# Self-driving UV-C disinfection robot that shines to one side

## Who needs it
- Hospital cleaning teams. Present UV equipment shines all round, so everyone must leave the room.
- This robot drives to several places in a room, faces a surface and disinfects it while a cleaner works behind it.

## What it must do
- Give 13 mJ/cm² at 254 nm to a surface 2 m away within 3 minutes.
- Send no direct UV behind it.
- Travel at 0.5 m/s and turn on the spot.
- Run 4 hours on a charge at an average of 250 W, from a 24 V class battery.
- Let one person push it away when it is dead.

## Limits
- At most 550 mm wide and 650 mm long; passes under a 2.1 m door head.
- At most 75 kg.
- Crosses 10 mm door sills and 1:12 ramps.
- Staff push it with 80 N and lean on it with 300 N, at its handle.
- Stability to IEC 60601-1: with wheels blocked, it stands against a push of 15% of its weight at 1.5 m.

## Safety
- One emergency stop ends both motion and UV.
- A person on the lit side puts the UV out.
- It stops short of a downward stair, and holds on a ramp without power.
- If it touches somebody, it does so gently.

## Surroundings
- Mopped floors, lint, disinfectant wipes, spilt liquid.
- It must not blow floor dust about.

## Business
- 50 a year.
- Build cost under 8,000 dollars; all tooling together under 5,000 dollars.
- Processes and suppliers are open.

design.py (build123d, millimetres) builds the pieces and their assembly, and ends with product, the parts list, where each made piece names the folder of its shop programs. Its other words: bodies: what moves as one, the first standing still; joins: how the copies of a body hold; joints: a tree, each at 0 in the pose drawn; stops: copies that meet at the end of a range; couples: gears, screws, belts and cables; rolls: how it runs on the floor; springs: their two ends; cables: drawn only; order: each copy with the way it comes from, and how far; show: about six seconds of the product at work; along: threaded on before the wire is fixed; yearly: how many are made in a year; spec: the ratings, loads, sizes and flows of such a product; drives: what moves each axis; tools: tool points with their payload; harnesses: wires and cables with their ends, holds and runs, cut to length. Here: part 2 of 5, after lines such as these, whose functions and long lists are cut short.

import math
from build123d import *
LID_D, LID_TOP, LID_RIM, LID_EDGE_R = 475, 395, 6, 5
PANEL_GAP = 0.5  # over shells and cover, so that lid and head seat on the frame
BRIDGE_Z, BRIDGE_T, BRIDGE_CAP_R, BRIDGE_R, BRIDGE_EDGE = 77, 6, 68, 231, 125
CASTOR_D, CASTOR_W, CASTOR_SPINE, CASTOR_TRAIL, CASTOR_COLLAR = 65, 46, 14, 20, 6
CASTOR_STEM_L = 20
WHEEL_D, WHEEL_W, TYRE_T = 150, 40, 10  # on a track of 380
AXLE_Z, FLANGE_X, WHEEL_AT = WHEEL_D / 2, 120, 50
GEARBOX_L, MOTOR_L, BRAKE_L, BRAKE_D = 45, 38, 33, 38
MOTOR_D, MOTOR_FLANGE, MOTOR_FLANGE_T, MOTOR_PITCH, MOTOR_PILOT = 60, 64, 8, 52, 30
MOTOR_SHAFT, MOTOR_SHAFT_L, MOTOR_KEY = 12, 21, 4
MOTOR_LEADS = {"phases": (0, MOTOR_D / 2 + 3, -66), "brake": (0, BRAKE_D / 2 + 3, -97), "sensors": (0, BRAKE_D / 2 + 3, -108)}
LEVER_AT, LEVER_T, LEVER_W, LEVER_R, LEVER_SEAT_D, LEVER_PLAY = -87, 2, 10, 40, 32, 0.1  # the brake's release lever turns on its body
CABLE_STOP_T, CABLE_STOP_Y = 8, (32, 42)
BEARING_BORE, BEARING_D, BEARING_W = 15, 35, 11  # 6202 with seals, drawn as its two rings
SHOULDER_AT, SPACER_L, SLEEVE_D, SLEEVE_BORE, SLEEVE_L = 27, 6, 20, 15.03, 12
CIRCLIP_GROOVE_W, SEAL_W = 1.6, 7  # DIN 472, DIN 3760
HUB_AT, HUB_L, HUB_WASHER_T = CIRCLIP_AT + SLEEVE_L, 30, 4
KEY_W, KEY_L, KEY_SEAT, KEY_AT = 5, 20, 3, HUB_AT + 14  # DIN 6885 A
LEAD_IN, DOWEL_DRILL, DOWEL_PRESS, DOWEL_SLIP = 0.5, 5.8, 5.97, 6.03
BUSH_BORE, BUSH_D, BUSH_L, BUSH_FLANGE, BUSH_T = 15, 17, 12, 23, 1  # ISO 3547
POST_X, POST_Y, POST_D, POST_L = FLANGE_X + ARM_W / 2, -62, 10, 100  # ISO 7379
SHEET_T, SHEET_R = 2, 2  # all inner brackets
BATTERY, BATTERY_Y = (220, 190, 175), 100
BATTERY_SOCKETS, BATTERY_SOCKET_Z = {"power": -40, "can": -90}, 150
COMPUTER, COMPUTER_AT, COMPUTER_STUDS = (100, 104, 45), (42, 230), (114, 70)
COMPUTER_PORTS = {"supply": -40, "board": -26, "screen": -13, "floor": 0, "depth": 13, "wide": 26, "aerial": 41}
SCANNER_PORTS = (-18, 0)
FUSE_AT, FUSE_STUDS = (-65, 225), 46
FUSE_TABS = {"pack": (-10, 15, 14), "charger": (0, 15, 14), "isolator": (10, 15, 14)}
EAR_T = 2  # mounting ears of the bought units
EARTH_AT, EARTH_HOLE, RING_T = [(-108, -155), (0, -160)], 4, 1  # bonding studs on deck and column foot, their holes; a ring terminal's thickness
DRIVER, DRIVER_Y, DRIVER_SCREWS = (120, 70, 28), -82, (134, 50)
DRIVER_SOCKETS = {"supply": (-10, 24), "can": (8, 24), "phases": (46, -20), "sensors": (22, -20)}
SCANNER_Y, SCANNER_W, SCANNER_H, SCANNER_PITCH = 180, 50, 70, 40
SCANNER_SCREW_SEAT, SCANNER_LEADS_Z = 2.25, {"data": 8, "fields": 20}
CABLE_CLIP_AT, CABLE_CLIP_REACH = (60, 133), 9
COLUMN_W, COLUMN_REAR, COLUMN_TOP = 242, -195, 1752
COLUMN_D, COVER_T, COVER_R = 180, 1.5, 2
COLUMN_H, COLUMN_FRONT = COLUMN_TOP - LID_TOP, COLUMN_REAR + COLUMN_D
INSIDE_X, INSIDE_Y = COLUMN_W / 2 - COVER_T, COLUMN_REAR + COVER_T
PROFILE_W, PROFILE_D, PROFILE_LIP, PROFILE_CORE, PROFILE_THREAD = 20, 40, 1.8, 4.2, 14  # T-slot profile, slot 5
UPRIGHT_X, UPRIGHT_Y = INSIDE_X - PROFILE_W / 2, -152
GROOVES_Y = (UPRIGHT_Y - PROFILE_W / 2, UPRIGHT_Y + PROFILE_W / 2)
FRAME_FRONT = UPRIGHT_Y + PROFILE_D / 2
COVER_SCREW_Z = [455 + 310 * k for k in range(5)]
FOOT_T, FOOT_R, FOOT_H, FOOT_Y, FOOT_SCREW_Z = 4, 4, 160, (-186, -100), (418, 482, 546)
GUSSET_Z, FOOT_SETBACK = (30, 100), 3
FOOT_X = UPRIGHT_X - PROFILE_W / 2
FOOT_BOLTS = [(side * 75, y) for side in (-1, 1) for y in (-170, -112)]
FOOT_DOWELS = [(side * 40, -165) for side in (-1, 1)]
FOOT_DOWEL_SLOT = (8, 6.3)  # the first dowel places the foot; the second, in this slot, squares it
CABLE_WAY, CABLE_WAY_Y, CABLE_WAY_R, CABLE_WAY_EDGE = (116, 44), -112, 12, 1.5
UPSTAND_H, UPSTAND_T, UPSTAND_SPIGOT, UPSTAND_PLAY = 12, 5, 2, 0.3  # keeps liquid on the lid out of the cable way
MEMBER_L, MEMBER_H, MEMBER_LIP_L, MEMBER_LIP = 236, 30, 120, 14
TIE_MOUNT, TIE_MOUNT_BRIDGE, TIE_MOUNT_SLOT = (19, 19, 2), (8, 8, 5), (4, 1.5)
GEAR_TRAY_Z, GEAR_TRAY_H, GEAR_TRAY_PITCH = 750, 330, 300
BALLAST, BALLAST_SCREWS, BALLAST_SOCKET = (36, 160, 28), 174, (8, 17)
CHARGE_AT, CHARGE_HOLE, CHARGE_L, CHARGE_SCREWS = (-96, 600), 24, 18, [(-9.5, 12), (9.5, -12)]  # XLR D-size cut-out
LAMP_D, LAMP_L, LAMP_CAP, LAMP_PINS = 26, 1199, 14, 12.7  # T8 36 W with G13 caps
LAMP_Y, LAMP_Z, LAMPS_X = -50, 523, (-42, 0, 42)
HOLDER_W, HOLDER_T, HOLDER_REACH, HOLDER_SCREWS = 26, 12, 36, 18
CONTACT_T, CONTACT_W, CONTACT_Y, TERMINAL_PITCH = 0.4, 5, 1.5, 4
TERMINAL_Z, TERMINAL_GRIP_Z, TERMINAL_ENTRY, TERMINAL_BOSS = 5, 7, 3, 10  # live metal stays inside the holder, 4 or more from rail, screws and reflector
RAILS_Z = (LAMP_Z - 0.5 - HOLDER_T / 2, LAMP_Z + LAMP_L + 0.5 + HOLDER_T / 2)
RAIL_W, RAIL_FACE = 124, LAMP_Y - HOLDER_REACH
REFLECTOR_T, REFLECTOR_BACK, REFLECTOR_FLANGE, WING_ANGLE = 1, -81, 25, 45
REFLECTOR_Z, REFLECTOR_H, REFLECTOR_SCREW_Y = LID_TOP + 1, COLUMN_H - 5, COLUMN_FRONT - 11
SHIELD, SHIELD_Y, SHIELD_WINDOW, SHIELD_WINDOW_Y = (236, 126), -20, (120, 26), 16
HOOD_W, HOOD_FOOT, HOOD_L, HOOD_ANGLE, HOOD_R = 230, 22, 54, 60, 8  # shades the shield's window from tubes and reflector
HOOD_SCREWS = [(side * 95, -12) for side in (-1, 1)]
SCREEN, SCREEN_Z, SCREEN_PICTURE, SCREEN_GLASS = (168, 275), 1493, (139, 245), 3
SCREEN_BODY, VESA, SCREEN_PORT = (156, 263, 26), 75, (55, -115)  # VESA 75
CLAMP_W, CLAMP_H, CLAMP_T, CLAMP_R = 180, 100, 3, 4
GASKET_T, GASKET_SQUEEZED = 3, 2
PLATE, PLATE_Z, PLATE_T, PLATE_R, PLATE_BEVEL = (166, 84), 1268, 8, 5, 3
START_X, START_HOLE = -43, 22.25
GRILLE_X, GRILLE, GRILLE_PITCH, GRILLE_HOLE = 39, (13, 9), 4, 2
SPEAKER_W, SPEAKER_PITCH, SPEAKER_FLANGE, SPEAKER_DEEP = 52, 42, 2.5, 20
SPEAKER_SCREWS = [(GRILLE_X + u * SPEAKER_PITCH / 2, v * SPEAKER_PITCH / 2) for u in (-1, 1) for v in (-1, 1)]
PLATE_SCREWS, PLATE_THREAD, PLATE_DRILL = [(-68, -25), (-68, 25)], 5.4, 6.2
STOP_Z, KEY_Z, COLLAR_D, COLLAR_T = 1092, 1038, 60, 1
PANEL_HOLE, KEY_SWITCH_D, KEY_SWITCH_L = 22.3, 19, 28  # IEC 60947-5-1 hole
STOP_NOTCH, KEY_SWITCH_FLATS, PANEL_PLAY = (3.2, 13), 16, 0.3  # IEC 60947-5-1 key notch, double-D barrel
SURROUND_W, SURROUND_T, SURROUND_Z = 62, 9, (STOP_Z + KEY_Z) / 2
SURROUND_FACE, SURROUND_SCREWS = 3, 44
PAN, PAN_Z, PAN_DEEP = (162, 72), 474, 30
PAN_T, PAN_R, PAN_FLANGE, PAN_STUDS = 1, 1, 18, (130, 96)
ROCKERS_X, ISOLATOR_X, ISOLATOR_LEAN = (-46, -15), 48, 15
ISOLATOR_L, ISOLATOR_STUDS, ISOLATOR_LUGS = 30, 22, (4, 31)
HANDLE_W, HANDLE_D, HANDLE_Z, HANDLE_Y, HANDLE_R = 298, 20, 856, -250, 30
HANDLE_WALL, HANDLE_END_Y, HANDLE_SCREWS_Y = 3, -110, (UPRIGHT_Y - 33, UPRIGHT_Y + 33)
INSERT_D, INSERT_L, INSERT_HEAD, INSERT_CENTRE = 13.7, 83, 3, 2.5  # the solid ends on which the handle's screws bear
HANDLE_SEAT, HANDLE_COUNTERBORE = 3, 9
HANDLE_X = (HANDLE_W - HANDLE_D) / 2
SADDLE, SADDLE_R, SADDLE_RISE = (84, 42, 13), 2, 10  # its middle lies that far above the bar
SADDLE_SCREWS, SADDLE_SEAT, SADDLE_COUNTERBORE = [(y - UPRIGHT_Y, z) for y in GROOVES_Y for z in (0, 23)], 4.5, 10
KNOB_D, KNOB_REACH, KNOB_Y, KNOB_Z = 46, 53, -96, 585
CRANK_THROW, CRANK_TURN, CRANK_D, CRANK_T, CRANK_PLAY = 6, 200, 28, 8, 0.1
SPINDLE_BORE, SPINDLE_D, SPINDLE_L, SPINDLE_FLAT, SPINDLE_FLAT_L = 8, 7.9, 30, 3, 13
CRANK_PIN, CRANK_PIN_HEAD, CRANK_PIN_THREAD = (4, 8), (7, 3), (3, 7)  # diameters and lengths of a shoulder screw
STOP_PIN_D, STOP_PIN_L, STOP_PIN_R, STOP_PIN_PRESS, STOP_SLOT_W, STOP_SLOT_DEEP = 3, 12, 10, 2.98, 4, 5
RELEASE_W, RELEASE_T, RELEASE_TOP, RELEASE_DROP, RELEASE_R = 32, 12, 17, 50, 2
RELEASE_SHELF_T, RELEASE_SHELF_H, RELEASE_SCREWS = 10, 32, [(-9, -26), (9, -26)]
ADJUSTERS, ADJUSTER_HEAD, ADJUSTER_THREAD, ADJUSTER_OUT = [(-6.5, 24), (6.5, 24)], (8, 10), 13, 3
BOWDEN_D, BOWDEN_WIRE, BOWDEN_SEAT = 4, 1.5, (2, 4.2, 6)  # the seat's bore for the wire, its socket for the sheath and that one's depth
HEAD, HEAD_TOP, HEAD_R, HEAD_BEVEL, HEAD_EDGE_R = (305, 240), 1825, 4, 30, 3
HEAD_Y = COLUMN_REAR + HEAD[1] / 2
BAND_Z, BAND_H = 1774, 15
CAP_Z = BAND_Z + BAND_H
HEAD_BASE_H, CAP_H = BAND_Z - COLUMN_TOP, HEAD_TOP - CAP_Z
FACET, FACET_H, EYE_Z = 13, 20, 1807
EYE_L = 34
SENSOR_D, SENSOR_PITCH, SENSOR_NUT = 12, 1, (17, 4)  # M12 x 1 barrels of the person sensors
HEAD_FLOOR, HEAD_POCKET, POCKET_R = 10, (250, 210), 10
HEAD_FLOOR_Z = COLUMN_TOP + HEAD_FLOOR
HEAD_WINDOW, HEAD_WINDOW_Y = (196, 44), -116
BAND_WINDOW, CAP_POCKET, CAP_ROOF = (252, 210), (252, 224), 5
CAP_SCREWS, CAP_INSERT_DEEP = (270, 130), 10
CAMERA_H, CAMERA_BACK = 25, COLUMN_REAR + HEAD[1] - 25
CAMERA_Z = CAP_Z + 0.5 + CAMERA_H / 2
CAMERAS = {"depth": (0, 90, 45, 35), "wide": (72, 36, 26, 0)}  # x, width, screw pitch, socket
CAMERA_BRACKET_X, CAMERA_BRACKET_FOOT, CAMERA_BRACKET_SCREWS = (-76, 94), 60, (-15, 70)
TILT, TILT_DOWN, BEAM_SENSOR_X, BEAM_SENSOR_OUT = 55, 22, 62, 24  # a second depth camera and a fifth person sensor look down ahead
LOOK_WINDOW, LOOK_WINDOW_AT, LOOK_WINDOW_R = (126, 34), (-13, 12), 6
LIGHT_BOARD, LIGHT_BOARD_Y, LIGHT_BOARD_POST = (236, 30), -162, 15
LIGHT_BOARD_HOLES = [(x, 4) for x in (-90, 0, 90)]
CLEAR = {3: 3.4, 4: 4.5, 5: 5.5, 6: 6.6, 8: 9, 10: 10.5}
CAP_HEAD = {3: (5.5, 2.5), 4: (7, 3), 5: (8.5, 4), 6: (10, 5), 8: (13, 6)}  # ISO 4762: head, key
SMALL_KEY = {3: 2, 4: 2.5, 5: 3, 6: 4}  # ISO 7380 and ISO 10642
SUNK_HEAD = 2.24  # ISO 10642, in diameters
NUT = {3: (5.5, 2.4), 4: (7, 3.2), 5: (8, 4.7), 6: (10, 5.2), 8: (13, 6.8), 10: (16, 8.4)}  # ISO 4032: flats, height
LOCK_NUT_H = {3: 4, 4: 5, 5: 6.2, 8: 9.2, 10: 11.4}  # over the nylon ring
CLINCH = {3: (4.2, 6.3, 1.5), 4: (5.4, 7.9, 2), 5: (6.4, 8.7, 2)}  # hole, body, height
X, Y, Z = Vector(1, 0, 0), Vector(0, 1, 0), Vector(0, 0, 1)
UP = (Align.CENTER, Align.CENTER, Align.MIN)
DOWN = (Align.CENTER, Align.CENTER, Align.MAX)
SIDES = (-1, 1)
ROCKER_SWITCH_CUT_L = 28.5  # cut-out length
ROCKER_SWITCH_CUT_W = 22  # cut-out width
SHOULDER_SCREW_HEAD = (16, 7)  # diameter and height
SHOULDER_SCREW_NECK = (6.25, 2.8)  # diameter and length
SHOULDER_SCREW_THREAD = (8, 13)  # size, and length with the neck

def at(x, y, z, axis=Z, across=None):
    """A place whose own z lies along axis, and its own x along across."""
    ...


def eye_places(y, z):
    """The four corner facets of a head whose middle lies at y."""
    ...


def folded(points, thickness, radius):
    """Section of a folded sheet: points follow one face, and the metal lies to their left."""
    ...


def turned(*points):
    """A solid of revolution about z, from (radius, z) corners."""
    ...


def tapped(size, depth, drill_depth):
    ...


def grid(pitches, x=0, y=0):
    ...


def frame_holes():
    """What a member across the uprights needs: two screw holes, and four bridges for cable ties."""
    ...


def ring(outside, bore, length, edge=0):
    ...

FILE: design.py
# ---------------------------------------------------------------- column


def make_column_foot():
    rear, front = (y - UPRIGHT_Y for y in FOOT_Y)
    with BuildPart() as foot:
        with BuildSketch(Plane.XZ.offset(-front)):
            add(folded([(-FOOT_X, FOOT_H), (-FOOT_X, 0), (FOOT_X, 0), (FOOT_X, FOOT_H)], FOOT_T, FOOT_R))
        extrude(amount=front - rear)
        with BuildSketch(Plane.YZ):  # the cheeks are gussets
            edge = PROFILE_D / 2 - FOOT_SETBACK
            Polygon((front, GUSSET_Z[0]), (front, FOOT_H), (edge, FOOT_H), (edge, GUSSET_Z[1]), align=None)
        extrude(amount=FOOT_X, both=True, mode=Mode.SUBTRACT)
        with BuildSketch():  # stands back from the upstand of the lid's cable way
            with Locations((0, front)):
                room = 2 * (UPSTAND_T + 1)
                RectangleRounded(CABLE_WAY[0] + room, 2 * (FOOT_Y[1] - CABLE_WAY_Y) + CABLE_WAY[1] + room, CABLE_WAY_R)
            with Locations((0, -UPRIGHT_Y)), Locations(FOOT_DOWELS[1]):
                SlotOverall(*FOOT_DOWEL_SLOT)
        extrude(amount=FOOT_T, mode=Mode.SUBTRACT)
        with Locations((0, -UPRIGHT_Y)):
            with Locations(*FOOT_BOLTS):
                Hole(CLEAR[8] / 2)
            with Locations(FOOT_DOWELS[0]):
                Hole(DOWEL_SLIP / 2)
            with Locations(EARTH_AT[1]):
                Hole(EARTH_HOLE / 2)
        with Locations(*[at(0, y - UPRIGHT_Y, z - LID_TOP, X) for y in GROOVES_Y for z in FOOT_SCREW_Z]):
            Hole(CLEAR[5] / 2)
    return foot.part


def profile_section():
    half = PROFILE_W / 2
    groove = [(2.6, 0), (2.6, PROFILE_LIP), (5.5, PROFILE_LIP), (5.5, 3.4), (2.4, 6.5)]  # half width, depth
    void = [(8.2, 2.7), (6.2, 2.7), (2.4, 6.5), (-2.4, 6.5), (-6.2, 2.7), (-8.2, 2.7)]
    with BuildSketch(mode=Mode.PRIVATE) as section:
        RectangleRounded(PROFILE_W, PROFILE_D, 1.5)
        faces = [Location((0, -2 * half), 0), Location((0, 2 * half), 180)] + [Location((u * half, v * half), 90 * u) for u in SIDES for v in SIDES]
        with Locations(*faces):
            Polygon(*groove, *[(-w, depth) for w, depth in reversed(groove)], align=None, mode=Mode.SUBTRACT)
        Polygon(*void, *[(-x, -y) for x, y in void], align=None, mode=Mode.SUBTRACT)
        with GridLocations(0, PROFILE_W, 1, 2):
            Circle(PROFILE_CORE / 2, mode=Mode.SUBTRACT)
    return section.sketch


def make_upright():
    with BuildPart() as upright:
        extrude(profile_section(), amount=COLUMN_H)
        with Locations(*[(0, y - UPRIGHT_Y, COLUMN_H) for y in GROOVES_Y]):
            Hole(2.5, PROFILE_THREAD)
    return upright.part


def make_cross_member():
    with BuildPart() as member:
        with BuildSketch():
            RectangleRounded(MEMBER_L, MEMBER_H, 3)
            add(frame_holes(), mode=Mode.SUBTRACT)
        extrude(amount=SHEET_T)
        with BuildSketch(Plane.YZ):  # stiffening lip between the cable runs
            add(folded([(0, 0), (MEMBER_H / 2 + 6, 0), (MEMBER_H / 2 + 6, MEMBER_LIP)], SHEET_T, SHEET_R))
        extrude(amount=MEMBER_LIP_L / 2, both=True)
    return member.part


def make_ballast_tray():
    with BuildPart() as tray:
        with BuildSketch():
            RectangleRounded(MEMBER_L, GEAR_TRAY_H, 3)
            with GridLocations(MEMBER_L, 0, 2, 1):
                RectangleRounded(MEMBER_L - 140, GEAR_TRAY_H - 2 * MEMBER_H, 15, mode=Mode.SUBTRACT)
            with GridLocations(0, GEAR_TRAY_PITCH, 1, 2):
                add(frame_holes(), mode=Mode.SUBTRACT)
            with Locations(*[(x, side * BALLAST_SCREWS / 2) for x in LAMPS_X for side in SIDES]):
                Circle(CLINCH[4][0] / 2, mode=Mode.SUBTRACT)
        extrude(amount=SHEET_T)
    return tray.part


def make_holder_rail():
    toe, wall, top = MEMBER_L / 2, RAIL_W / 2 - SHEET_T, RAIL_FACE - FRAME_FRONT - SHEET_T
    with BuildPart() as rail:
        with BuildSketch(Plane.XZ):
            add(folded([(-toe, 0), (-wall, 0), (-wall, top), (wall, top), (wall, 0), (toe, 0)], SHEET_T, SHEET_R))
        extrude(amount=MEMBER_H / 2, both=True)
        extrude(frame_holes(), amount=SHEET_T, mode=Mode.SUBTRACT)
        with Locations(*[(x, 0) for x in LAMPS_X]):
            Hole((TERMINAL_BOSS + PANEL_PLAY) / 2)
            with GridLocations(HOLDER_SCREWS, 0, 2, 1):
                Hole(CLEAR[3] / 2)
    return rail.part


SADDLE_PLACES = [at(side * COLUMN_W / 2, UPRIGHT_Y, HANDLE_Z, X * side) for side in SIDES]
HANDLE_SCREWS = [at(side * (HANDLE_X + HANDLE_SEAT), y, HANDLE_Z, X * side) for side in SIDES for y in HANDLE_SCREWS_Y]
CHARGE_PLACE = at(-COLUMN_W / 2, *CHARGE_AT, -X)
KNOB_PLACE = at(COLUMN_W / 2 + CRANK_PLAY, KNOB_Y, KNOB_Z, X)
RELEASE_PLACE = at(INSIDE_X, KNOB_Y, KNOB_Z, -X)
COVER_PLACE = Pos(0, COLUMN_REAR, LID_TOP)


def side_screws(y):
    return [at(side * COLUMN_W / 2, y, z, X * side) for side in SIDES for z in COVER_SCREW_Z]


def make_column_cover():
    half, own = COLUMN_W / 2, COVER_PLACE.inverse()
    with BuildPart() as cover:
        extrude(folded([(-half, COLUMN_D), (-half, 0), (half, 0), (half, COLUMN_D)], COVER_T, COVER_R), amount=COLUMN_H - PANEL_GAP)
        with BuildSketch(Plane(at(0, 0, -LID_TOP, -Y))):
            with Locations((0, SCREEN_Z)):
                RectangleRounded(SCREEN_BODY[0] + 1, SCREEN_BODY[1] + 1, 2)
            with Locations((0, PLATE_Z)):
                with Locations((START_X, 0)):
                    Circle(17)
                with Locations((GRILLE_X, 0)):
                    Circle(SPEAKER_W / 2 - 3)
                with Locations(*SPEAKER_SCREWS, *PLATE_SCREWS):
                    Circle(CLEAR[3] / 2)
            with Locations((0, STOP_Z)):
                Circle(23)
            with Locations((0, KEY_Z)):
                Circle(16)
            with Locations(*[(side * SURROUND_SCREWS / 2, SURROUND_Z) for side in SIDES]):
                Circle(CLEAR[3] / 2)
            with Locations((0, PAN_Z)):
                RectangleRounded(*PAN, 2)
                with Locations(*grid(PAN_STUDS)):
                    Circle(1.5)
        extrude(amount=-COVER_T, mode=Mode.SUBTRACT)
        with Locations(own):
            with Locations(*side_screws(GROOVES_Y[1]), *[p * Pos(*xy) for p in SADDLE_PLACES for xy in SADDLE_SCREWS]):
                Hole(CLEAR[5] / 2, 2 * COVER_T)
            with Locations(*side_screws(REFLECTOR_SCREW_Y)):
                Hole(CLEAR[4] / 2, 2 * COVER_T)
            with Locations(CHARGE_PLACE):
                Hole(CHARGE_HOLE / 2, 2 * COVER_T)
                with Locations(*CHARGE_SCREWS):
                    Hole(CLEAR[3] / 2, 2 * COVER_T)
            with Locations(RELEASE_PLACE):
                Hole(CLEAR[8] / 2, 2 * COVER_T)
                with Locations(*RELEASE_SCREWS):
                    Hole(CLEAR[4] / 2, 2 * COVER_T)
    return cover.part


def make_reflector():
    mouth = COLUMN_FRONT - REFLECTOR_BACK
    knee = mouth - REFLECTOR_FLANGE
    root = INSIDE_X - knee / math.tan(math.radians(WING_ANGLE))
    with BuildPart() as reflector:
        extrude(folded([(-INSIDE_X, mouth), (-INSIDE_X, knee), (-root, 0), (root, 0), (INSIDE_X, knee), (INSIDE_X, mouth)], REFLECTOR_T, SHEET_R), amount=REFLECTOR_H)
        with BuildSketch(Plane.XZ):
            with Locations(*[(x, z - REFLECTOR_Z) for x in LAMPS_X for z in RAILS_Z]):
                RectangleRounded(HOLDER_W + 2, HOLDER_T + 2, 1)
        extrude(amount=-REFLECTOR_T, mode=Mode.SUBTRACT)
        with Locations(*[at(0, REFLECTOR_SCREW_Y - REFLECTOR_BACK, z - REFLECTOR_Z, X) for z in COVER_SCREW_Z]):
            Hole(CLINCH[4][0] / 2)
    return reflector.part


def make_screen_clamp():
    half, back = CLAMP_W / 2, SCREEN_BODY[2] - GASKET_SQUEEZED - COVER_T + CLAMP_T
    with BuildPart() as clamp:
        with BuildSketch(Plane.XZ):
            add(folded([(-half, back), (-half, 0), (half, 0), (half, back)], CLAMP_T, CLAMP_R))
        extrude(amount=CLAMP_H / 2, both=True)
        with GridLocations(VESA, VESA, 2, 2):
            Hole(CLEAR[4] / 2)
        Hole(30)
    return clamp.part


def make_screen_gasket():
    with BuildPart() as gasket:
        with BuildSketch():
            RectangleRounded(SCREEN[0] - 1, SCREEN[1] - 1, 4.5)
            RectangleRounded(SCREEN_BODY[0] + 1, SCREEN_BODY[1] + 1, 2, mode=Mode.SUBTRACT)
        extrude(amount=GASKET_T)
    return gasket.part


def make_switch_pan():
    """The panel's front lies at z = 0, and its flanges toward +z."""
    w, h, rise, relief = PAN[0] / 2, PAN[1] / 2, PAN_DEEP - COVER_T, PAN_R + 1
    with BuildPart() as pan:
        with BuildSketch(Plane.YZ):
            add(folded([(h + PAN_FLANGE, rise), (h, rise), (h, 0), (-h, 0), (-h, rise), (-h - PAN_FLANGE, rise)], PAN_T, PAN_R))
        extrude(amount=w - relief, both=True)
        with BuildSketch(Plane.XZ):
            add(folded([(w, rise - 0.3), (w, 0), (-w, 0), (-w, rise - 0.3)], PAN_T, PAN_R))
        extrude(amount=h - relief, both=True)
        with BuildSketch():
            with Locations(*[(x, 0) for x in ROCKERS_X]):
                Rectangle(ROCKER_SWITCH_CUT_W, ROCKER_SWITCH_CUT_L)
            with Locations((ISOLATOR_X, 0)):
                Circle(PANEL_HOLE / 2)
                Rectangle(ISOLATOR_LUGS[0] + PANEL_PLAY, ISOLATOR_LUGS[1] + PANEL_PLAY)
        extrude(amount=-PAN_T, mode=Mode.SUBTRACT)
        with Locations(*grid(PAN_STUDS)):
            Hole(2)
    return pan.part


def make_button_plate():
    with BuildPart() as plate:
        with BuildSketch():
            RectangleRounded(*PLATE, PLATE_R)
        extrude(amount=PLATE_T)
        chamfer(plate.edges().group_by(Axis.Z)[-1], PLATE_BEVEL)
        with Locations((START_X, 0)):
            Hole(START_HOLE / 2)
        with Locations((GRILLE_X, 0)):
            with GridLocations(GRILLE_PITCH, GRILLE_PITCH, *GRILLE):
                Hole(GRILLE_HOLE / 2)
        with Locations(*[at(x, y, 0, -Z) for x, y in SPEAKER_SCREWS + PLATE_SCREWS]):
            add(tapped(3, PLATE_THREAD, PLATE_DRILL), mode=Mode.SUBTRACT)
    return plate.part


def stop_hole():
    with BuildSketch(mode=Mode.PRIVATE) as hole:
        Circle(PANEL_HOLE / 2)
        Rectangle(*STOP_NOTCH, align=(Align.CENTER, Align.MIN))
    return hole.sketch


def make_stop_surround():
    with BuildPart() as surround:
        with BuildSketch():
            SlotCenterToCenter(STOP_Z - KEY_Z, SURROUND_W, rotation=90)
        extrude(amount=SURROUND_T)
        chamfer(surround.edges().group_by(Axis.Z)[-1], 1)
        with Locations((0, STOP_Z - SURROUND_Z), (0, KEY_Z - SURROUND_Z)):
            Cylinder(20, SURROUND_T - SURROUND_FACE, align=UP, mode=Mode.SUBTRACT)
        with BuildSketch():
            with Locations((0, KEY_Z - SURROUND_Z)):
                Circle((KEY_SWITCH_D + PANEL_PLAY) / 2)
                Rectangle(KEY_SWITCH_FLATS + PANEL_PLAY, SURROUND_W, mode=Mode.INTERSECT)
            with Locations((0, STOP_Z - SURROUND_Z)):
                add(stop_hole())
        extrude(amount=SURROUND_T, mode=Mode.SUBTRACT)
        with GridLocations(SURROUND_SCREWS, 0, 2, 1):  # heat-set inserts
            Cylinder(2, 6, align=UP, mode=Mode.SUBTRACT)
    return surround.part


def make_handle():
    end = HANDLE_END_Y - HANDLE_Y
    with BuildPart() as handle:
        with BuildLine() as path:
            FilletPolyline((-HANDLE_X, end), (-HANDLE_X, 0), (HANDLE_X, 0), (HANDLE_X, end), radius=HANDLE_R)
        with BuildSketch(Plane(at(-HANDLE_X, end, 0, -Y))):
            Circle(HANDLE_D / 2)
            Circle(HANDLE_D / 2 - HANDLE_WALL, mode=Mode.SUBTRACT)
        sweep(path=path.wire())
        with Locations(*[at(side * HANDLE_X, y - HANDLE_Y, 0, X * side) for side in SIDES for y in HANDLE_SCREWS_Y]):
            Cylinder(HANDLE_COUNTERBORE / 2, HANDLE_D, align=UP, mode=Mode.SUBTRACT)
            Cylinder(CLEAR[5] / 2, HANDLE_D, align=DOWN, mode=Mode.SUBTRACT)
    return handle.part


def make_handle_insert():
    """Its head closes the tube's end at z = 0."""
    with BuildPart() as insert:
        Cylinder(HANDLE_D / 2, INSERT_HEAD, align=UP)
        Cylinder(INSERT_D / 2, INSERT_L, align=DOWN)
        rims = insert.edges().filter_by(GeomType.CIRCLE).sort_by(Axis.Z)
        chamfer([rims[0], rims[-1]], 2 * LEAD_IN)
        with Locations(*[at(INSERT_D / 2, 0, y - HANDLE_END_Y, X) for y in HANDLE_SCREWS_Y]):
            CounterBoreHole(CLEAR[5] / 2, HANDLE_COUNTERBORE / 2, INSERT_D / 2 - HANDLE_SEAT)
        with Locations((0, 0, -INSERT_L)):  # for the tailstock
            Cone(INSERT_CENTRE / 2, 0, INSERT_CENTRE / 2 / math.tan(math.radians(30)), align=UP, mode=Mode.SUBTRACT)
    return insert.part


def make_handle_saddle():
    with BuildPart() as saddle:
        with BuildSketch():
            with Locations((0, SADDLE_RISE)):
                RectangleRounded(*SADDLE[:2], SADDLE_R)
        extrude(amount=SADDLE[2])
        with Locations(at(0, 0, HANDLE_X - COLUMN_W / 2, X)):
            Hole(HANDLE_D / 2)
        with Locations(*[(y - UPRIGHT_Y, 0) for y in HANDLE_SCREWS_Y]):
            Hole(2.5)
        with Locations(*[(x, y, SADDLE[2]) for x, y in SADDLE_SCREWS]):
            CounterBoreHole(CLEAR[5] / 2, SADDLE_COUNTERBORE / 2, SADDLE[2] - SADDLE_SEAT)
    return saddle.part


STOP_SLOT_INSET = math.degrees((STOP_SLOT_W - STOP_PIN_D) / 2 / STOP_PIN_R)
STOP_SLOT_ARC = (90 + STOP_SLOT_INSET, CRANK_TURN - 2 * STOP_SLOT_INSET)  # start and sweep


def make_release_block():
    """It lies on the cover's inside at z = 0; its shelf takes the cables' adjusters."""
    with BuildPart() as block:
        with BuildSketch():
            with Locations((0, -RELEASE_DROP)):
                RectangleRounded(RELEASE_W, RELEASE_DROP + RELEASE_TOP, RELEASE_R, align=(Align.CENTER, Align.MIN))
        extrude(amount=RELEASE_SHELF_H)
        with Locations((0, RELEASE_SHELF_T - RELEASE_DROP, RELEASE_T)):
            Box(RELEASE_W, RELEASE_DROP + RELEASE_TOP, RELEASE_SHELF_H, align=(Align.CENTER, Align.MIN, Align.MIN), mode=Mode.SUBTRACT)
        with Locations((0, 0, RELEASE_T)):
            CounterSinkHole(SPINDLE_BORE / 2, SPINDLE_BORE / 2 + LEAD_IN, counter_sink_angle=90)
        with BuildSketch(Plane.XY.offset(RELEASE_T)):
            with BuildLine(mode=Mode.PRIVATE) as track:
                CenterArc((0, 0), STOP_PIN_R, *STOP_SLOT_ARC)
            SlotArc(track.wire(), STOP_SLOT_W)
        extrude(amount=-STOP_SLOT_DEEP, mode=Mode.SUBTRACT)
        with Locations(*RELEASE_SCREWS):
            Hole(2)
        with Locations(*[at(x, -RELEASE_DROP, z, -Y) for x, z in ADJUSTERS]):
            Hole(2.5)
    return block.part


def make_release_crank():
    """The disc stands on z = 0, and the spindle points to -z."""
    with BuildPart() as crank:
        Cylinder(SPINDLE_D / 2, SPINDLE_L, align=DOWN)
        chamfer(crank.edges().sort_by(Axis.Z)[0], LEAD_IN)
        Cylinder(CRANK_D / 2, CRANK_T, align=UP)
        with Locations((0, -SPINDLE_FLAT, -SPINDLE_L)):  # for the knob's set screw
            Box(SPINDLE_D, SPINDLE_D, SPINDLE_FLAT_L, align=(Align.CENTER, Align.MAX, Align.MIN), mode=Mode.SUBTRACT)
        with Locations((0, -CRANK_THROW)):
            Hole(CRANK_PIN_THREAD[0] / 2)
        with Locations((0, STOP_PIN_R)):
            Hole(STOP_PIN_PRESS / 2)
    return crank.part


# ---------------------------------------------------------------- head

HEAD_SCREWS = [(side * UPRIGHT_X, y) for side in SIDES for y in GROOVES_Y]
LIGHT_BOARD_POSTS = [(x, LIGHT_BOARD_Y + y) for x, y in LIGHT_BOARD_HOLES]

BRACKET_SCREWS = [(x, CAMERA_BACK - CAMERA_BRACKET_FOOT + 8) for x in CAMERA_BRACKET_SCREWS]
BRACKET_PLACE = Pos(0, CAMERA_BACK, HEAD_FLOOR_Z)
SLANT = at(0, CAMERA_BACK, CAP_Z, Y.rotate(Axis.X, -TILT), -X) * Pos(0, -TILT_DOWN)  # the bracket's sloping face


def make_head_base():
    reach = (HEAD[0] - COLUMN_W) / 2 + 1
    with BuildPart() as base:
        with BuildSketch():
            RectangleRounded(*HEAD, HEAD_R)
        extrude(amount=HEAD_BASE_H)
        with BuildSketch(Plane.XZ):  # the bevelled cheeks
            with Locations((COLUMN_W / 2, 0)):
                Polygon((0, 0), (reach, 0), (reach, reach * math.tan(math.radians(HEAD_BEVEL))), align=None)
            mirror(about=Plane.YZ)
        extrude(amount=HEAD[1], both=True, mode=Mode.SUBTRACT)
        with BuildSketch(Plane.XY.offset(HEAD_FLOOR)):
            RectangleRounded(*HEAD_POCKET, POCKET_R)
        extrude(amount=HEAD_BASE_H, mode=Mode.SUBTRACT)
        with BuildSketch():
            with Locations((0, HEAD_WINDOW_Y - HEAD_Y)):
                RectangleRounded(*HEAD_WINDOW, POCKET_R)
            with Locations((LOOK_WINDOW_AT[0], LOOK_WINDOW_AT[1] - HEAD_Y)):
                RectangleRounded(*LOOK_WINDOW, LOOK_WINDOW_R)
        extrude(amount=HEAD_FLOOR, mode=Mode.SUBTRACT)
        with Locations((0, -HEAD_Y)):
            for places, d in ((HEAD_SCREWS, CLEAR[5]), (LIGHT_BOARD_POSTS, 3), (BRACKET_SCREWS + HOOD_SCREWS, 4)):
                with Locations(*places):
                    Hole(d / 2)
        with Locations(*[(x, y, HEAD_BASE_H) for x, y in grid(CAP_SCREWS)]):  # heat-set inserts
            Hole(2.5, CAP_INSERT_DEEP)
    return base.part


def make_head_shield():
    with BuildPart() as shield:
        with BuildSketch():
            RectangleRounded(*SHIELD, 3)
            with Locations((LOOK_WINDOW_AT[0], SHIELD_WINDOW_Y - SHIELD_Y)):
                RectangleRounded(*SHIELD_WINDOW, 2, mode=Mode.SUBTRACT)
            with Locations(*[(x, y - SHIELD_Y) for x, y in HOOD_SCREWS]):
                Circle(CLEAR[5] / 2, mode=Mode.SUBTRACT)
        extrude(amount=REFLECTOR_T)
    return shield.part


def make_sensor_hood():
    """Its foot lies under z = 0, and its visor slopes down toward +y."""
    slope = Y.rotate(Axis.X, -HOOD_ANGLE)
    tip = slope * HOOD_L
    with BuildPart() as hood:
        with BuildSketch(Plane.YZ):
            add(folded([(tip.Y, tip.Z), (0, 0), (-HOOD_FOOT, 0)], SHEET_T, SHEET_R))
        extrude(amount=HOOD_W / 2, both=True)
        fillet(hood.edges().filter_by(Axis((0, 0, 0), X.cross(slope))).sort_by(Axis.Z)[:2], HOOD_R)
        with Locations(*HOOD_SCREWS):
            Hole(CLEAR[4] / 2)
    return hood.part


def make_light_band():
    with BuildPart() as band:
        with BuildSketch():
            RectangleRounded(*HEAD, HEAD_R)
            RectangleRounded(*BAND_WINDOW, POCKET_R, mode=Mode.SUBTRACT)
        extrude(amount=BAND_H)
        with Locations(*grid(CAP_SCREWS)):
            Hole(CLEAR[4] / 2)
    return band.part


def make_head_cap():
    with BuildPart() as cap:
        with BuildSketch():
            RectangleRounded(*HEAD, HEAD_R)
        extrude(amount=CAP_H)
        fillet(cap.edges().group_by(Axis.Z)[-1], HEAD_EDGE_R)
        with BuildSketch():
            RectangleRounded(*CAP_POCKET, POCKET_R)
        extrude(amount=CAP_H - CAP_ROOF, mode=Mode.SUBTRACT)
        for x, width, _, _ in CAMERAS.values():
            with Locations((x, HEAD[1] / 2)):
                Box(width + 1, 20, CAMERA_H + 1, align=UP, mode=Mode.SUBTRACT)
        with Locations(*eye_places(0, EYE_Z - CAP_Z)):
            Box(3 * FACET, FACET_H, FACET, align=UP, mode=Mode.SUBTRACT)
            Cylinder(SENSOR_D / 2, EYE_L + 2, align=DOWN, mode=Mode.SUBTRACT)
        with Locations(*[(x, y, CAP_H) for x, y in grid(CAP_SCREWS)]):
            CounterSinkHole(CLEAR[4] / 2, SUNK_HEAD * 2, counter_sink_angle=90)
    return cap.part


def make_camera_bracket():
    left, right = CAMERA_BRACKET_X
    level, knee = CAMERA_Z - HEAD_FLOOR_Z, CAP_Z - HEAD_FLOOR_Z
    ahead, slant = at(0, 0, level, Y), BRACKET_PLACE.inverse() * SLANT
    with BuildPart() as bracket:
        with BuildSketch(Plane.YZ.offset(left)):
            add(folded([(-CAMERA_BRACKET_FOOT, 0), (-knee * math.tan(math.radians(TILT)), 0), (0, knee), (0, level + CAMERA_H / 2)], SHEET_T, SHEET_R))
        extrude(amount=right - left)
        for face, kind in ((ahead, "depth"), (ahead, "wide"), (slant, "depth")):
            x, _, pitch, socket = CAMERAS[kind]
            with BuildSketch(Plane(face)):
                with Locations((x - pitch / 2, 0), (x + pitch / 2, 0)):
                    Circle(CLEAR[3] / 2)
                with Locations((x + socket, 0)):
                    RectangleRounded(16, 11, 3)
            extrude(amount=-SHEET_T, mode=Mode.SUBTRACT)
        with Locations(slant * Pos(BEAM_SENSOR_X, 0)):
            Hole((SENSOR_D + PANEL_PLAY) / 2, SHEET_T + 1)
        with Locations(*[(x, y - CAMERA_BACK) for x, y in BRACKET_SCREWS]):
            Hole(CLEAR[4] / 2)
    return bracket.part


# ---------------------------------------------------------------- fasteners


def hexagon(flats, length):
    """A hexagon prism down from z = 0."""
    with BuildPart(mode=Mode.PRIVATE) as prism:
        with BuildSketch():
            RegularPolygon(flats / 2, 6, major_radius=False)
        extrude(amount=-length)
    return prism.part


def shank(d, length):
    return turned((0, 0), (d / 2, 0), (d / 2, 0.12 * d - length), (0.38 * d, -length), (0, -length))


def make_cap_screw(d, length):
    head, key = CAP_HEAD[d]
    with BuildPart() as screw:
        Cylinder(head / 2, d, align=UP)
        chamfer(screw.edges().sort_by(Axis.Z)[-1], d / 10)
        add(shank(d, length))
        with Locations((0, 0, d)):
            add(hexagon(key, 0.55 * d), mode=Mode.SUBTRACT)
    return screw.part


def make_button_screw(d, length):
    rim, height = 0.95 * d, 0.55 * d
    with BuildPart() as screw:
        with BuildSketch(Plane.XZ):
            with BuildLine():
                Polyline((0.42 * d, height), (0, height), (0, 0), (rim, 0), (rim, 0.15 * height))
                RadiusArc((rim, 0.15 * height), (0.42 * d, height), -d)
            make_face()
        revolve(axis=Axis.Z)
        add(shank(d, length))
        with Locations((0, 0, height)):
            add(hexagon(SMALL_KEY[d], 0.6 * height), mode=Mode.SUBTRACT)
    return screw.part


def make_sunk_screw(d, length):
    with BuildPart() as screw:
        Cone(d / 2, SUNK_HEAD * d / 2, (SUNK_HEAD - 1) * d / 2, align=DOWN)
        add(shank(d, length))
        add(hexagon(SMALL_KEY[d], 0.44 * d), mode=Mode.SUBTRACT)
    return screw.part


def make_set_screw(d, length):
    with BuildPart() as screw:
        add(shank(d, length))
        add(hexagon(d / 2, 0.6 * d), mode=Mode.SUBTRACT)
    return screw.part


def make_nut(d):
    flats, height = NUT[d]
    with BuildPart() as nut:
        Cylinder(0.6 * flats, height, align=UP)
        chamfer(nut.edges().filter_by(GeomType.CIRCLE), 0.09 * flats)
        with Locations((0, 0, height)):
            add(hexagon(flats, height), mode=Mode.INTERSECT)
        Hole(d / 2)
    return nut.part


def make_lock_nut(d):
    flats, height = NUT[d]
    with BuildPart() as nut:
        add(make_nut(d))
        with Locations((0, 0, height)):
            Cone(0.47 * flats, 0.4 * flats, LOCK_NUT_H[d] - height, align=UP)
        Hole(d / 2)
    return nut.part


def make_clinch_nut(d):
    hole, body, height = CLINCH[d]
    return turned((d / 2, -0.9), (hole / 2, -0.9), (hole / 2, 0), (body / 2, 0), (body / 2, height), (d / 2, height))


def make_clinch_stud(d, length):
    with BuildPart() as stud:
        Cylinder(d / 2, length, align=UP)
        chamfer(stud.edges().sort_by(Axis.Z)[-1], 0.12 * d)
    return stud.part


def make_insert(d, length):
    with BuildPart() as insert:
        Cylinder(d / 2 + 0.5, length, align=DOWN)
        Hole(d / 2)
    return insert.part


def make_dowel(d, length):
    with BuildPart() as dowel:
        Cylinder(d / 2, length, align=UP)
        chamfer(dowel.edges().filter_by(GeomType.CIRCLE), d / 10)
    return dowel.part


def make_board_post():
    with BuildPart() as post:
        add(shank(3, 6))
        with Locations((0, 0, LIGHT_BOARD_POST)):
            add(hexagon(5.5, LIGHT_BOARD_POST))
            Hole(1.5, 7)
    return post.part


def make_wheel_key():
    with BuildPart() as key:
        with BuildSketch():
            SlotOverall(KEY_L, KEY_W)
        extrude(amount=KEY_W)
    return key.part


def make_spring_post():
    (head, head_h), (neck, neck_l), (size, length) = SHOULDER_SCREW_HEAD, SHOULDER_SCREW_NECK, SHOULDER_SCREW_THREAD
    with BuildPart() as screw:
        Cylinder(POST_D / 2, POST_L, align=UP)
        with Locations((0, 0, POST_L + head_h)):
            Cylinder(head / 2, head_h, align=DOWN)
            chamfer(screw.edges().sort_by(Axis.Z)[-1], LEAD_IN)
            add(hexagon(5, 0.6 * head_h), mode=Mode.SUBTRACT)
        Cylinder(neck / 2, neck_l, align=DOWN)
        with Locations((0, 0, -neck_l)):
            add(shank(size, length - neck_l))
    return screw.part


def make_crank_pin():
    (d, length), (head, head_h) = CRANK_PIN, CRANK_PIN_HEAD
    with BuildPart() as screw:
        Cylinder(d / 2, length, align=UP)
        with Locations((0, 0, length + head_h)):
            Cylinder(head / 2, head_h, align=DOWN)
            chamfer(screw.edges().sort_by(Axis.Z)[-1], LEAD_IN)
            add(hexagon(2, 0.6 * head_h), mode=Mode.SUBTRACT)
        add(shank(*CRANK_PIN_THREAD))
    return screw.part


def make_cable_adjuster():
    with BuildPart() as adjuster:
        Cylinder(ADJUSTER_HEAD[0] / 2, ADJUSTER_HEAD[1], align=UP)
        chamfer(adjuster.edges().sort_by(Axis.Z)[-1], LEAD_IN)
        add(shank(5, ADJUSTER_THREAD))
        with Locations((0, 0, ADJUSTER_HEAD[1])):
            CounterBoreHole(BOWDEN_SEAT[0] / 2, BOWDEN_SEAT[1] / 2, BOWDEN_SEAT[2])
    return adjuster.part


def make_pivot_bush():
    with BuildPart() as bush:
        Cylinder(BUSH_D / 2, BUSH_L - BUSH_T, align=DOWN)
        chamfer(bush.edges().sort_by(Axis.Z)[0], LEAD_IN)
        Cylinder(BUSH_FLANGE / 2, BUSH_T, align=UP)
        Hole(BUSH_BORE / 2)
    return bush.part


def make_sensor_nut():
    with BuildPart() as nut:
        add(hexagon(*SENSOR_NUT))
        Hole(SENSOR_D / 2)
    return nut.part


def make_cable_clip():
    """Its screw stands at the origin; the cable runs along x."""
    with BuildPart() as clip:
        with BuildSketch(Plane.YZ):
            with Locations((-5, 0)):
                Rectangle(CABLE_CLIP_REACH + 5, 2, align=Align.MIN)
            with Locations((CABLE_CLIP_REACH, 3)):
                Circle(3)
                Circle(2, mode=Mode.SUBTRACT)
        extrude(amount=5, both=True)
        Hole(CLEAR[4] / 2)
    return clip.part


def make_tie_mount():
    """The tie passes under its bridge along x."""
    with BuildPart() as mount:
        Box(*TIE_MOUNT, align=UP)
        Box(*TIE_MOUNT_BRIDGE, align=UP)
        with Locations((0, 0, TIE_MOUNT[2])):
            Box(TIE_MOUNT[0], *TIE_MOUNT_SLOT, align=UP, mode=Mode.SUBTRACT)
    return mount.part


def make_grommet(hole, panel):
    r, lip = hole / 2, 0.6 * hole
    with BuildPart() as grommet:
        add(turned((r - 3, -2), (lip, -2), (lip, 0), (r, 0), (r, panel), (lip, panel), (lip, panel + 2), (r - 3, panel + 2)))
        rims = grommet.edges().filter_by(GeomType.CIRCLE).group_by(Axis.Z)
        fillet(rims[0] + rims[-1], 1.5)
    return grommet.part


# ---------------------------------------------------------------- running gear


def make_gearmotor_case():
    with BuildPart() as case:
        with BuildSketch():
            RectangleRounded(MOTOR_FLANGE, MOTOR_FLANGE, 6)
            with GridLocations(MOTOR_PITCH, MOTOR_PITCH, 2, 2):
                Circle(CLEAR[5] / 2, mode=Mode.SUBTRACT)
        extrude(amount=-MOTOR_FLANGE_T)
        Cylinder(MOTOR_PILOT / 2 - 0.02, 3, align=UP)
        Cylinder(28, GEARBOX_L, align=DOWN)
        with Locations((0, 0, -GEARBOX_L)):
            Cylinder(MOTOR_D / 2, MOTOR_L, align=DOWN)
            Cylinder(BRAKE_D / 2, MOTOR_L + BRAKE_L, align=DOWN)  # brake and encoder
        chamfer(case.edges().sort_by(Axis.Z)[0], 2)
        chamfer(case.edges().sort_by(Axis.Z)[-1], LEAD_IN)
        with Locations(*[at(*outlet, Y) for outlet in MOTOR_LEADS.values()]):
            Cylinder(4.5, 6, align=DOWN)
        with Locations((0, 0, LEVER_AT - (LEVER_T + LEVER_PLAY) / 2)):
            add(ring(MOTOR_D, LEVER_SEAT_D - LEVER_PLAY, LEVER_T + LEVER_PLAY), mode=Mode.SUBTRACT)
        Cylinder(MOTOR_SHAFT / 2 + 0.02, 40, mode=Mode.SUBTRACT)
    return case.part


def make_brake_lever():
    """Turned either way, its ramps lift the brake's armature against the springs."""
    with BuildPart() as lever:
        with BuildSketch():
            Circle(BRAKE_D / 2 + 1)
            with Locations((0, LEVER_R / 2)):
                SlotCenterToCenter(LEVER_R, LEVER_W, rotation=90)
            Circle(LEVER_SEAT_D / 2, mode=Mode.SUBTRACT)
            with Locations((0, LEVER_R)):
                Circle(BOWDEN_SEAT[0] / 2, mode=Mode.SUBTRACT)
        extrude(amount=LEVER_T / 2, both=True)
    return lever.part


def make_cable_stop():
    """It stands on the motor's end, ahead of the lever and clear of the key for the flange's screws."""
    (rear, front), root, top = CABLE_STOP_Y, BRAKE_D / 2 + 2, LEVER_R + LEVER_W / 2
    with BuildPart() as stop:
        with BuildSketch() as outline:
            Polygon((root, -6), (MOTOR_D / 2, -6), (front, 12), (front, top), (rear, top), (rear, 19), (root, 8), align=None)
            fillet(outline.vertices(), 2)
        extrude(amount=CABLE_STOP_T / 2, both=True)
        with Locations(at(front, LEVER_R, 0, X)):
            CounterBoreHole(BOWDEN_SEAT[0] / 2, BOWDEN_SEAT[1] / 2, BOWDEN_SEAT[2])
    return stop.part


def make_gearmotor_shaft():
    with BuildPart() as shaft:
        with Locations((0, 0, MOTOR_SHAFT_L)):
            Cylinder(MOTOR_SHAFT / 2 - 0.015, MOTOR_SHAFT_L + 19.9, align=DOWN)
        chamfer(shaft.edges().sort_by(Axis.Z)[-1], LEAD_IN)
        with BuildSketch(Plane(at(0, 0, 13, Y, Z))):
            SlotOverall(14, MOTOR_KEY - 0.03)
        extrude(amount=MOTOR_SHAFT / 2 + 1.5)
    return shaft.part


def make_shaft_seal():
    r, lip = BEARING_D / 2, SLEEVE_D / 2
    return turned((r, 0), (r, SEAL_W), (lip + 1, SEAL_W), (lip, 3), (lip, 2), (lip + 2, 1.5), (lip + 2.5, SEAL_W - 1.5), (r - 1.5, SEAL_W - 1.5), (r - 1.5, 0))


def make_drive_wheel():
    """Dished, so that the bearings lie close to its tread."""
    rim, hub = WHEEL_D / 2 - TYRE_T, HUB_AT - WHEEL_AT
    with BuildPart() as wheel:
        add(turned((0, hub), (18, hub), (20, 21), (rim - 7, 21), (rim - 5, 0), (rim, 0), (rim, WHEEL_W), (rim - 5, WHEEL_W), (rim - 7, 31), (20, 31), (18, hub + HUB_L), (0, hub + HUB_L)))
        Hole(BEARING_BORE / 2 + 0.015)
        with Locations((0, BEARING_BORE / 2, hub)):
            Box(KEY_W + 0.03, 4.6, HUB_L, align=UP, mode=Mode.SUBTRACT)
        with PolarLocations(39, 6):
            Hole(11)
    return wheel.part


def make_drive_tyre():
    with BuildPart() as tyre:
        Cylinder(WHEEL_D / 2, WHEEL_W, align=UP)
        fillet(tyre.edges().filter_by(GeomType.CIRCLE), 5)
        Hole(WHEEL_D / 2 - TYRE_T)
    return tyre.part


def make_castor_stem():
    with BuildPart() as stem:
        Cylinder(5, CASTOR_STEM_L, align=UP)
        chamfer(stem.edges().sort_by(Axis.Z)[-1], 0.6)
        add(hexagon(13, CASTOR_COLLAR))
        Cylinder(4, 30, align=DOWN)
    return stem.part


def make_castor_body():
    """The stem's seat lies at z = 0, and the wheels trail toward -y."""
    axle = (-CASTOR_TRAIL, CASTOR_D / 2 - BRIDGE_Z)
    with BuildPart() as body:
        with BuildSketch(Plane.YZ):
            with Locations(axle):
                Circle(CASTOR_D / 2 + 1)
                Rectangle(2 * CASTOR_D, CASTOR_D, align=(Align.CENTER, Align.MAX), mode=Mode.SUBTRACT)
                Circle(14)
        extrude(amount=CASTOR_SPINE / 2, both=True)
        with Locations((0, 0, -CASTOR_COLLAR - 0.05)):
            Cylinder(CASTOR_SPINE / 2 - 0.2, 28, align=DOWN)
        Hole(4.03, 30.1)
        with Locations(at(0, *axle, X)):
            Hole(4.03)
    return body.part


def make_castor_wheels():
    inner = CASTOR_SPINE / 2 + 0.3
    with BuildPart() as wheels:
        with Locations((0, 0, inner)):
            Cylinder(CASTOR_D / 2, CASTOR_W / 2 - inner, align=UP)
        fillet(wheels.edges().filter_by(GeomType.CIRCLE), 3)
        with Locations((0, 0, CASTOR_W / 2)):
            Cone(21, 24, 2, align=DOWN, mode=Mode.SUBTRACT)
        Cylinder(4, CASTOR_W / 2 - 1, align=UP)
        mirror(about=Plane.XY)
    return wheels.part


# ---------------------------------------------------------------- electrics

SOCKETS = {"XT60": (15.7, 8.3, 8), "XT30": (10.7, 5.7, 6), "MR30": (12.2, 6, 6), "USB-A": (13, 5.7, 12), "USB-C": (9, 3.2, 6.5), "JST XH 3": (10.3, 6.2, 5),
           "JST GH 4": (6.7, 4.6, 3), "JST PH 2": (6.2, 4.9, 4.5), "JST PH 8": (18.3, 5, 4.5), "JST VH 2": (8.4, 9, 7), "Mini-Fit 2x1": (6, 10, 9), "Micro-Fit 2x1": (4.4, 7.4, 6)}  # mouth and depth


def eared_case(size, ears, holes, hole):
    """A case on z = 0 whose base plate stands out as ears."""
    with BuildPart(mode=Mode.PRIVATE) as case:
        Box(*size, align=UP)
        fillet(case.edges().filter_by(Axis.Z), 3)
        chamfer(case.edges().group_by(Axis.Z)[-1], 1)
        with BuildSketch():
            RectangleRounded(*ears, 3)
            with Locations(*holes):
                Circle(hole / 2, mode=Mode.SUBTRACT)
        extrude(amount=EAR_T)
    return case.part


def make_battery():
    with BuildPart() as battery:
        Box(*BATTERY, align=UP)
        fillet(battery.edges(), 4)
        with Locations(*[(side * BATTERY[0] / 2, -40, BATTERY[2] - 30) for side in SIDES]):
            Box(24, 80, 22, mode=Mode.SUBTRACT)  # hand holds
        for port, kind in (("power", "XT60"), ("can", "JST XH 3")):
            with Locations(at(BATTERY_SOCKETS[port], -BATTERY[1] / 2, BATTERY_SOCKET_Z, -Y)):
                Box(*SOCKETS[kind], align=DOWN, mode=Mode.SUBTRACT)
        with BuildSketch(Plane(at(BATTERY_SOCKETS["power"], -BATTERY[1] / 2, BATTERY_SOCKET_Z, -Y))):  # XT60 insert with its two sockets
            SlotOverall(13.5, 6.2)
            with GridLocations(7.2, 0, 2, 1):
                Circle(2.2, mode=Mode.SUBTRACT)
        extrude(amount=-SOCKETS["XT60"][2])
    return battery.part


def make_computer():
    w, h, deep = COMPUTER
    with BuildPart() as computer:
        add(eared_case(COMPUTER, (COMPUTER_STUDS[0] + 12, COMPUTER_STUDS[1] + 14), grid(COMPUTER_STUDS), CLEAR[4]))
        with Locations((0, 0, deep)):
            with GridLocations(8, 0, 11, 1):
                Box(5, h, 8, align=DOWN, mode=Mode.SUBTRACT)  # cooling fins
        for port, kind in (("supply", "Micro-Fit 2x1"), ("board", "USB-A"), ("screen", "USB-C"), ("floor", "USB-A"), ("depth", "USB-A"), ("wide", "USB-A")):
            with Locations(at(COMPUTER_PORTS[port], h / 2, deep / 2, Y, Z)):
                Box(*SOCKETS[kind], align=DOWN, mode=Mode.SUBTRACT)
        with Locations(at(COMPUTER_PORTS["aerial"], h / 2, deep / 2, Y)):
            Cylinder(3.1, 6, align=UP)
        with Locations(*[at(w / 2, y, deep / 2, X, Z) for y in SCANNER_PORTS]):
            Box(*SOCKETS["USB-A"], align=DOWN, mode=Mode.SUBTRACT)
    return computer.part


def make_motor_driver():
    with BuildPart() as driver:
        add(eared_case(DRIVER, (DRIVER_SCREWS[0] + 12, DRIVER_SCREWS[1] + 12), grid(DRIVER_SCREWS), CLEAR[4]))
        for port, kind, sides in (("supply", "XT30", [1]), ("can", "JST XH 3", [1]), ("phases", "MR30", SIDES), ("sensors", "JST PH 8", SIDES)):
            x, y = DRIVER_SOCKETS[port]
            with Locations(*[(side * x, y, DRIVER[2]) for side in sides]):
                Box(*SOCKETS[kind], align=DOWN, mode=Mode.SUBTRACT)
    return driver.part


def make_main_fuse():
    with BuildPart() as holder:
        add(eared_case((30, 30, 24), (FUSE_STUDS + 12, 14), [(side * FUSE_STUDS / 2, 0) for side in SIDES], CLEAR[4]))
        with Locations((0, 0, 24)):
            Box(19, 5, 8, align=UP)  # the blade fuse
        with Locations(*FUSE_TABS.values()):
            Box(6.3, 8, 0.8, align=(Align.CENTER, Align.MIN, Align.CENTER))
    return holder.part


def make_laser_scanner():
    """It looks toward -y, 47 above its foot."""
    with BuildPart() as scanner:
        Box(SCANNER_W, SCANNER_W, 34, align=UP)
        fillet(scanner.edges().filter_by(Axis.Z), 5)
        add(turned((0, 34), (22, 34), (19, 58), (21, 58), (21, SCANNER_H - 2), (19, SCANNER_H), (0, SCANNER_H)))
        with Locations(*[at(0, SCANNER_W / 2, z, Y) for z in SCANNER_LEADS_Z.values()]):
            Cylinder(4, 2, align=UP)
        with GridLocations(SCANNER_PITCH, 0, 2, 1):
            Cylinder(1.5, 7, align=UP, mode=Mode.SUBTRACT)
    return scanner.part


def make_ballast():
    with BuildPart() as ballast:
        add(eared_case(BALLAST, (20, BALLAST_SCREWS + 12), [(0, side * BALLAST_SCREWS / 2) for side in SIDES], CLEAR[4]))
        for x, way, kind in ((BALLAST_SOCKET[0], -1, "JST VH 2"), (-BALLAST_SOCKET[0], -1, "Mini-Fit 2x1"), (0, 1, "Mini-Fit 2x1")):
            with Locations(at(x, way * BALLAST[1] / 2, BALLAST_SOCKET[1], Y * way)):
                Box(*SOCKETS[kind], align=DOWN, mode=Mode.SUBTRACT)
    return ballast.part


def make_lamp_holder():
    """G13: the pins slide down the slot, and a quarter turn locks them in the ring."""
    with BuildPart() as holder:
        with BuildSketch(Plane.XZ):
            Rectangle(HOLDER_W, HOLDER_REACH, align=(Align.CENTER, Align.MIN))
            with Locations((0, HOLDER_REACH)):
                Circle(HOLDER_W / 2)
        extrude(amount=HOLDER_T / 2, both=True)
        with BuildSketch(Plane(at(0, HOLDER_T / 2, HOLDER_REACH, -Y))):
            Circle(LAMP_PINS / 2 + 1.2)
            Circle(LAMP_PINS / 2 - 1.3, mode=Mode.SUBTRACT)
            with Locations((0, -LAMP_PINS / 2)):
                Rectangle(2.8, HOLDER_W, align=(Align.CENTER, Align.MIN))
            for side in SIDES:  # room for each contact to give
                with Locations((side * (LAMP_PINS / 2 + 1.4), -4)):
                    Rectangle(2.8, 14)
        extrude(amount=7.5, mode=Mode.SUBTRACT)
        with GridLocations(HOLDER_SCREWS, 0, 2, 1):
            Cylinder(1.5, 8, align=UP, mode=Mode.SUBTRACT)
        Cylinder(TERMINAL_BOSS / 2, SHEET_T + 1, align=DOWN)  # bushes the rail's hole; the wires pass it in their insulation
        with BuildSketch(Plane.XY.offset(TERMINAL_GRIP_Z)):
            with Locations((0, CONTACT_Y)):
                SlotCenterToCenter(TERMINAL_PITCH, TERMINAL_ENTRY)
        extrude(amount=-TERMINAL_GRIP_Z - SHEET_T - 1, mode=Mode.SUBTRACT)
        with Locations(*[Pos(0, CONTACT_Y) * Rot(0, 0, turn) for turn in (0, 180)]):
            add(make_holder_contact(), mode=Mode.SUBTRACT)
    return holder.part


def make_holder_contact():
    """A leaf whose cradle is the pin's detent, and whose tail is the terminal."""
    leg, tail = LAMP_PINS / 2 + 1.2, TERMINAL_PITCH / 2
    with BuildPart() as contact:
        with BuildSketch(Plane(at(LAMP_PINS / 2, 0, HOLDER_REACH, -Y))):
            Circle(1.2 + CONTACT_T)
            Circle(1.2, mode=Mode.SUBTRACT)
            split(bisect_by=Plane.YZ.offset(0.5))
        with BuildSketch(Plane.XZ):
            add(folded([(leg, HOLDER_REACH), (leg, 19), (tail, 13), (tail, 2 * TERMINAL_Z)], CONTACT_T, 1))
        extrude(amount=CONTACT_W / 2, both=True)
        with Locations((tail + CONTACT_T / 2, 0, TERMINAL_Z)):
            Box(CONTACT_T, 2, TERMINAL_Z, align=UP)
    return contact.part


def make_uv_lamp():
    with BuildPart() as tube:
        Cylinder(LAMP_D / 2, LAMP_L - 2 * LAMP_CAP, align=UP)
        fillet(tube.edges().filter_by(GeomType.CIRCLE), 1)
    return tube.part


def make_tube_cap():
    with BuildPart() as cap:
        Cylinder(LAMP_D / 2 - 0.3, LAMP_CAP, align=UP)
        chamfer(cap.edges().sort_by(Axis.Z)[0], 1)
        with GridLocations(LAMP_PINS, 0, 2, 1):
            Cylinder(1.2, 7.3, align=DOWN)
    return cap.part


def make_touchscreen():
    with BuildPart() as screen:
        with BuildSketch():
            RectangleRounded(*SCREEN, 5)
        extrude(amount=SCREEN_GLASS)
        chamfer(screen.edges().group_by(Axis.Z)[-1], 0.8)
        with BuildSketch():
            RectangleRounded(*SCREEN_BODY[:2], 3)
        extrude(amount=-SCREEN_BODY[2])
        with Locations((0, 0, SCREEN_GLASS)):
            Box(*SCREEN_PICTURE, 1, align=DOWN, mode=Mode.SUBTRACT)
        with Locations((0, 0, -SCREEN_BODY[2])):
            with GridLocations(VESA, VESA, 2, 2):
                Hole(2, 8)
            with Locations(SCREEN_PORT):
                Box(*SOCKETS["USB-C"], align=UP, mode=Mode.SUBTRACT)
    return screen.part


def make_display():
    with BuildPart() as display:
        Box(*SCREEN_PICTURE, 1, align=DOWN)
    return display.part


def make_speaker():
    with BuildPart() as speaker:
        with BuildSketch():
            RectangleRounded(SPEAKER_W, SPEAKER_W, 5)
            with GridLocations(SPEAKER_PITCH, SPEAKER_PITCH, 2, 2):
                Circle(CLEAR[3] / 2, mode=Mode.SUBTRACT)
        extrude(amount=-SPEAKER_FLANGE)
        add(turned((0, -SPEAKER_FLANGE), (23, -SPEAKER_FLANGE), (15, -11), (15, -SPEAKER_DEEP), (0, -SPEAKER_DEEP)))
        Cone(8, 21, 6, align=DOWN, mode=Mode.SUBTRACT)
        with Locations((-4, 0, -SPEAKER_DEEP), (4, 0, -SPEAKER_DEEP)):
            Box(0.5, 2.8, 6, align=DOWN)
    return speaker.part
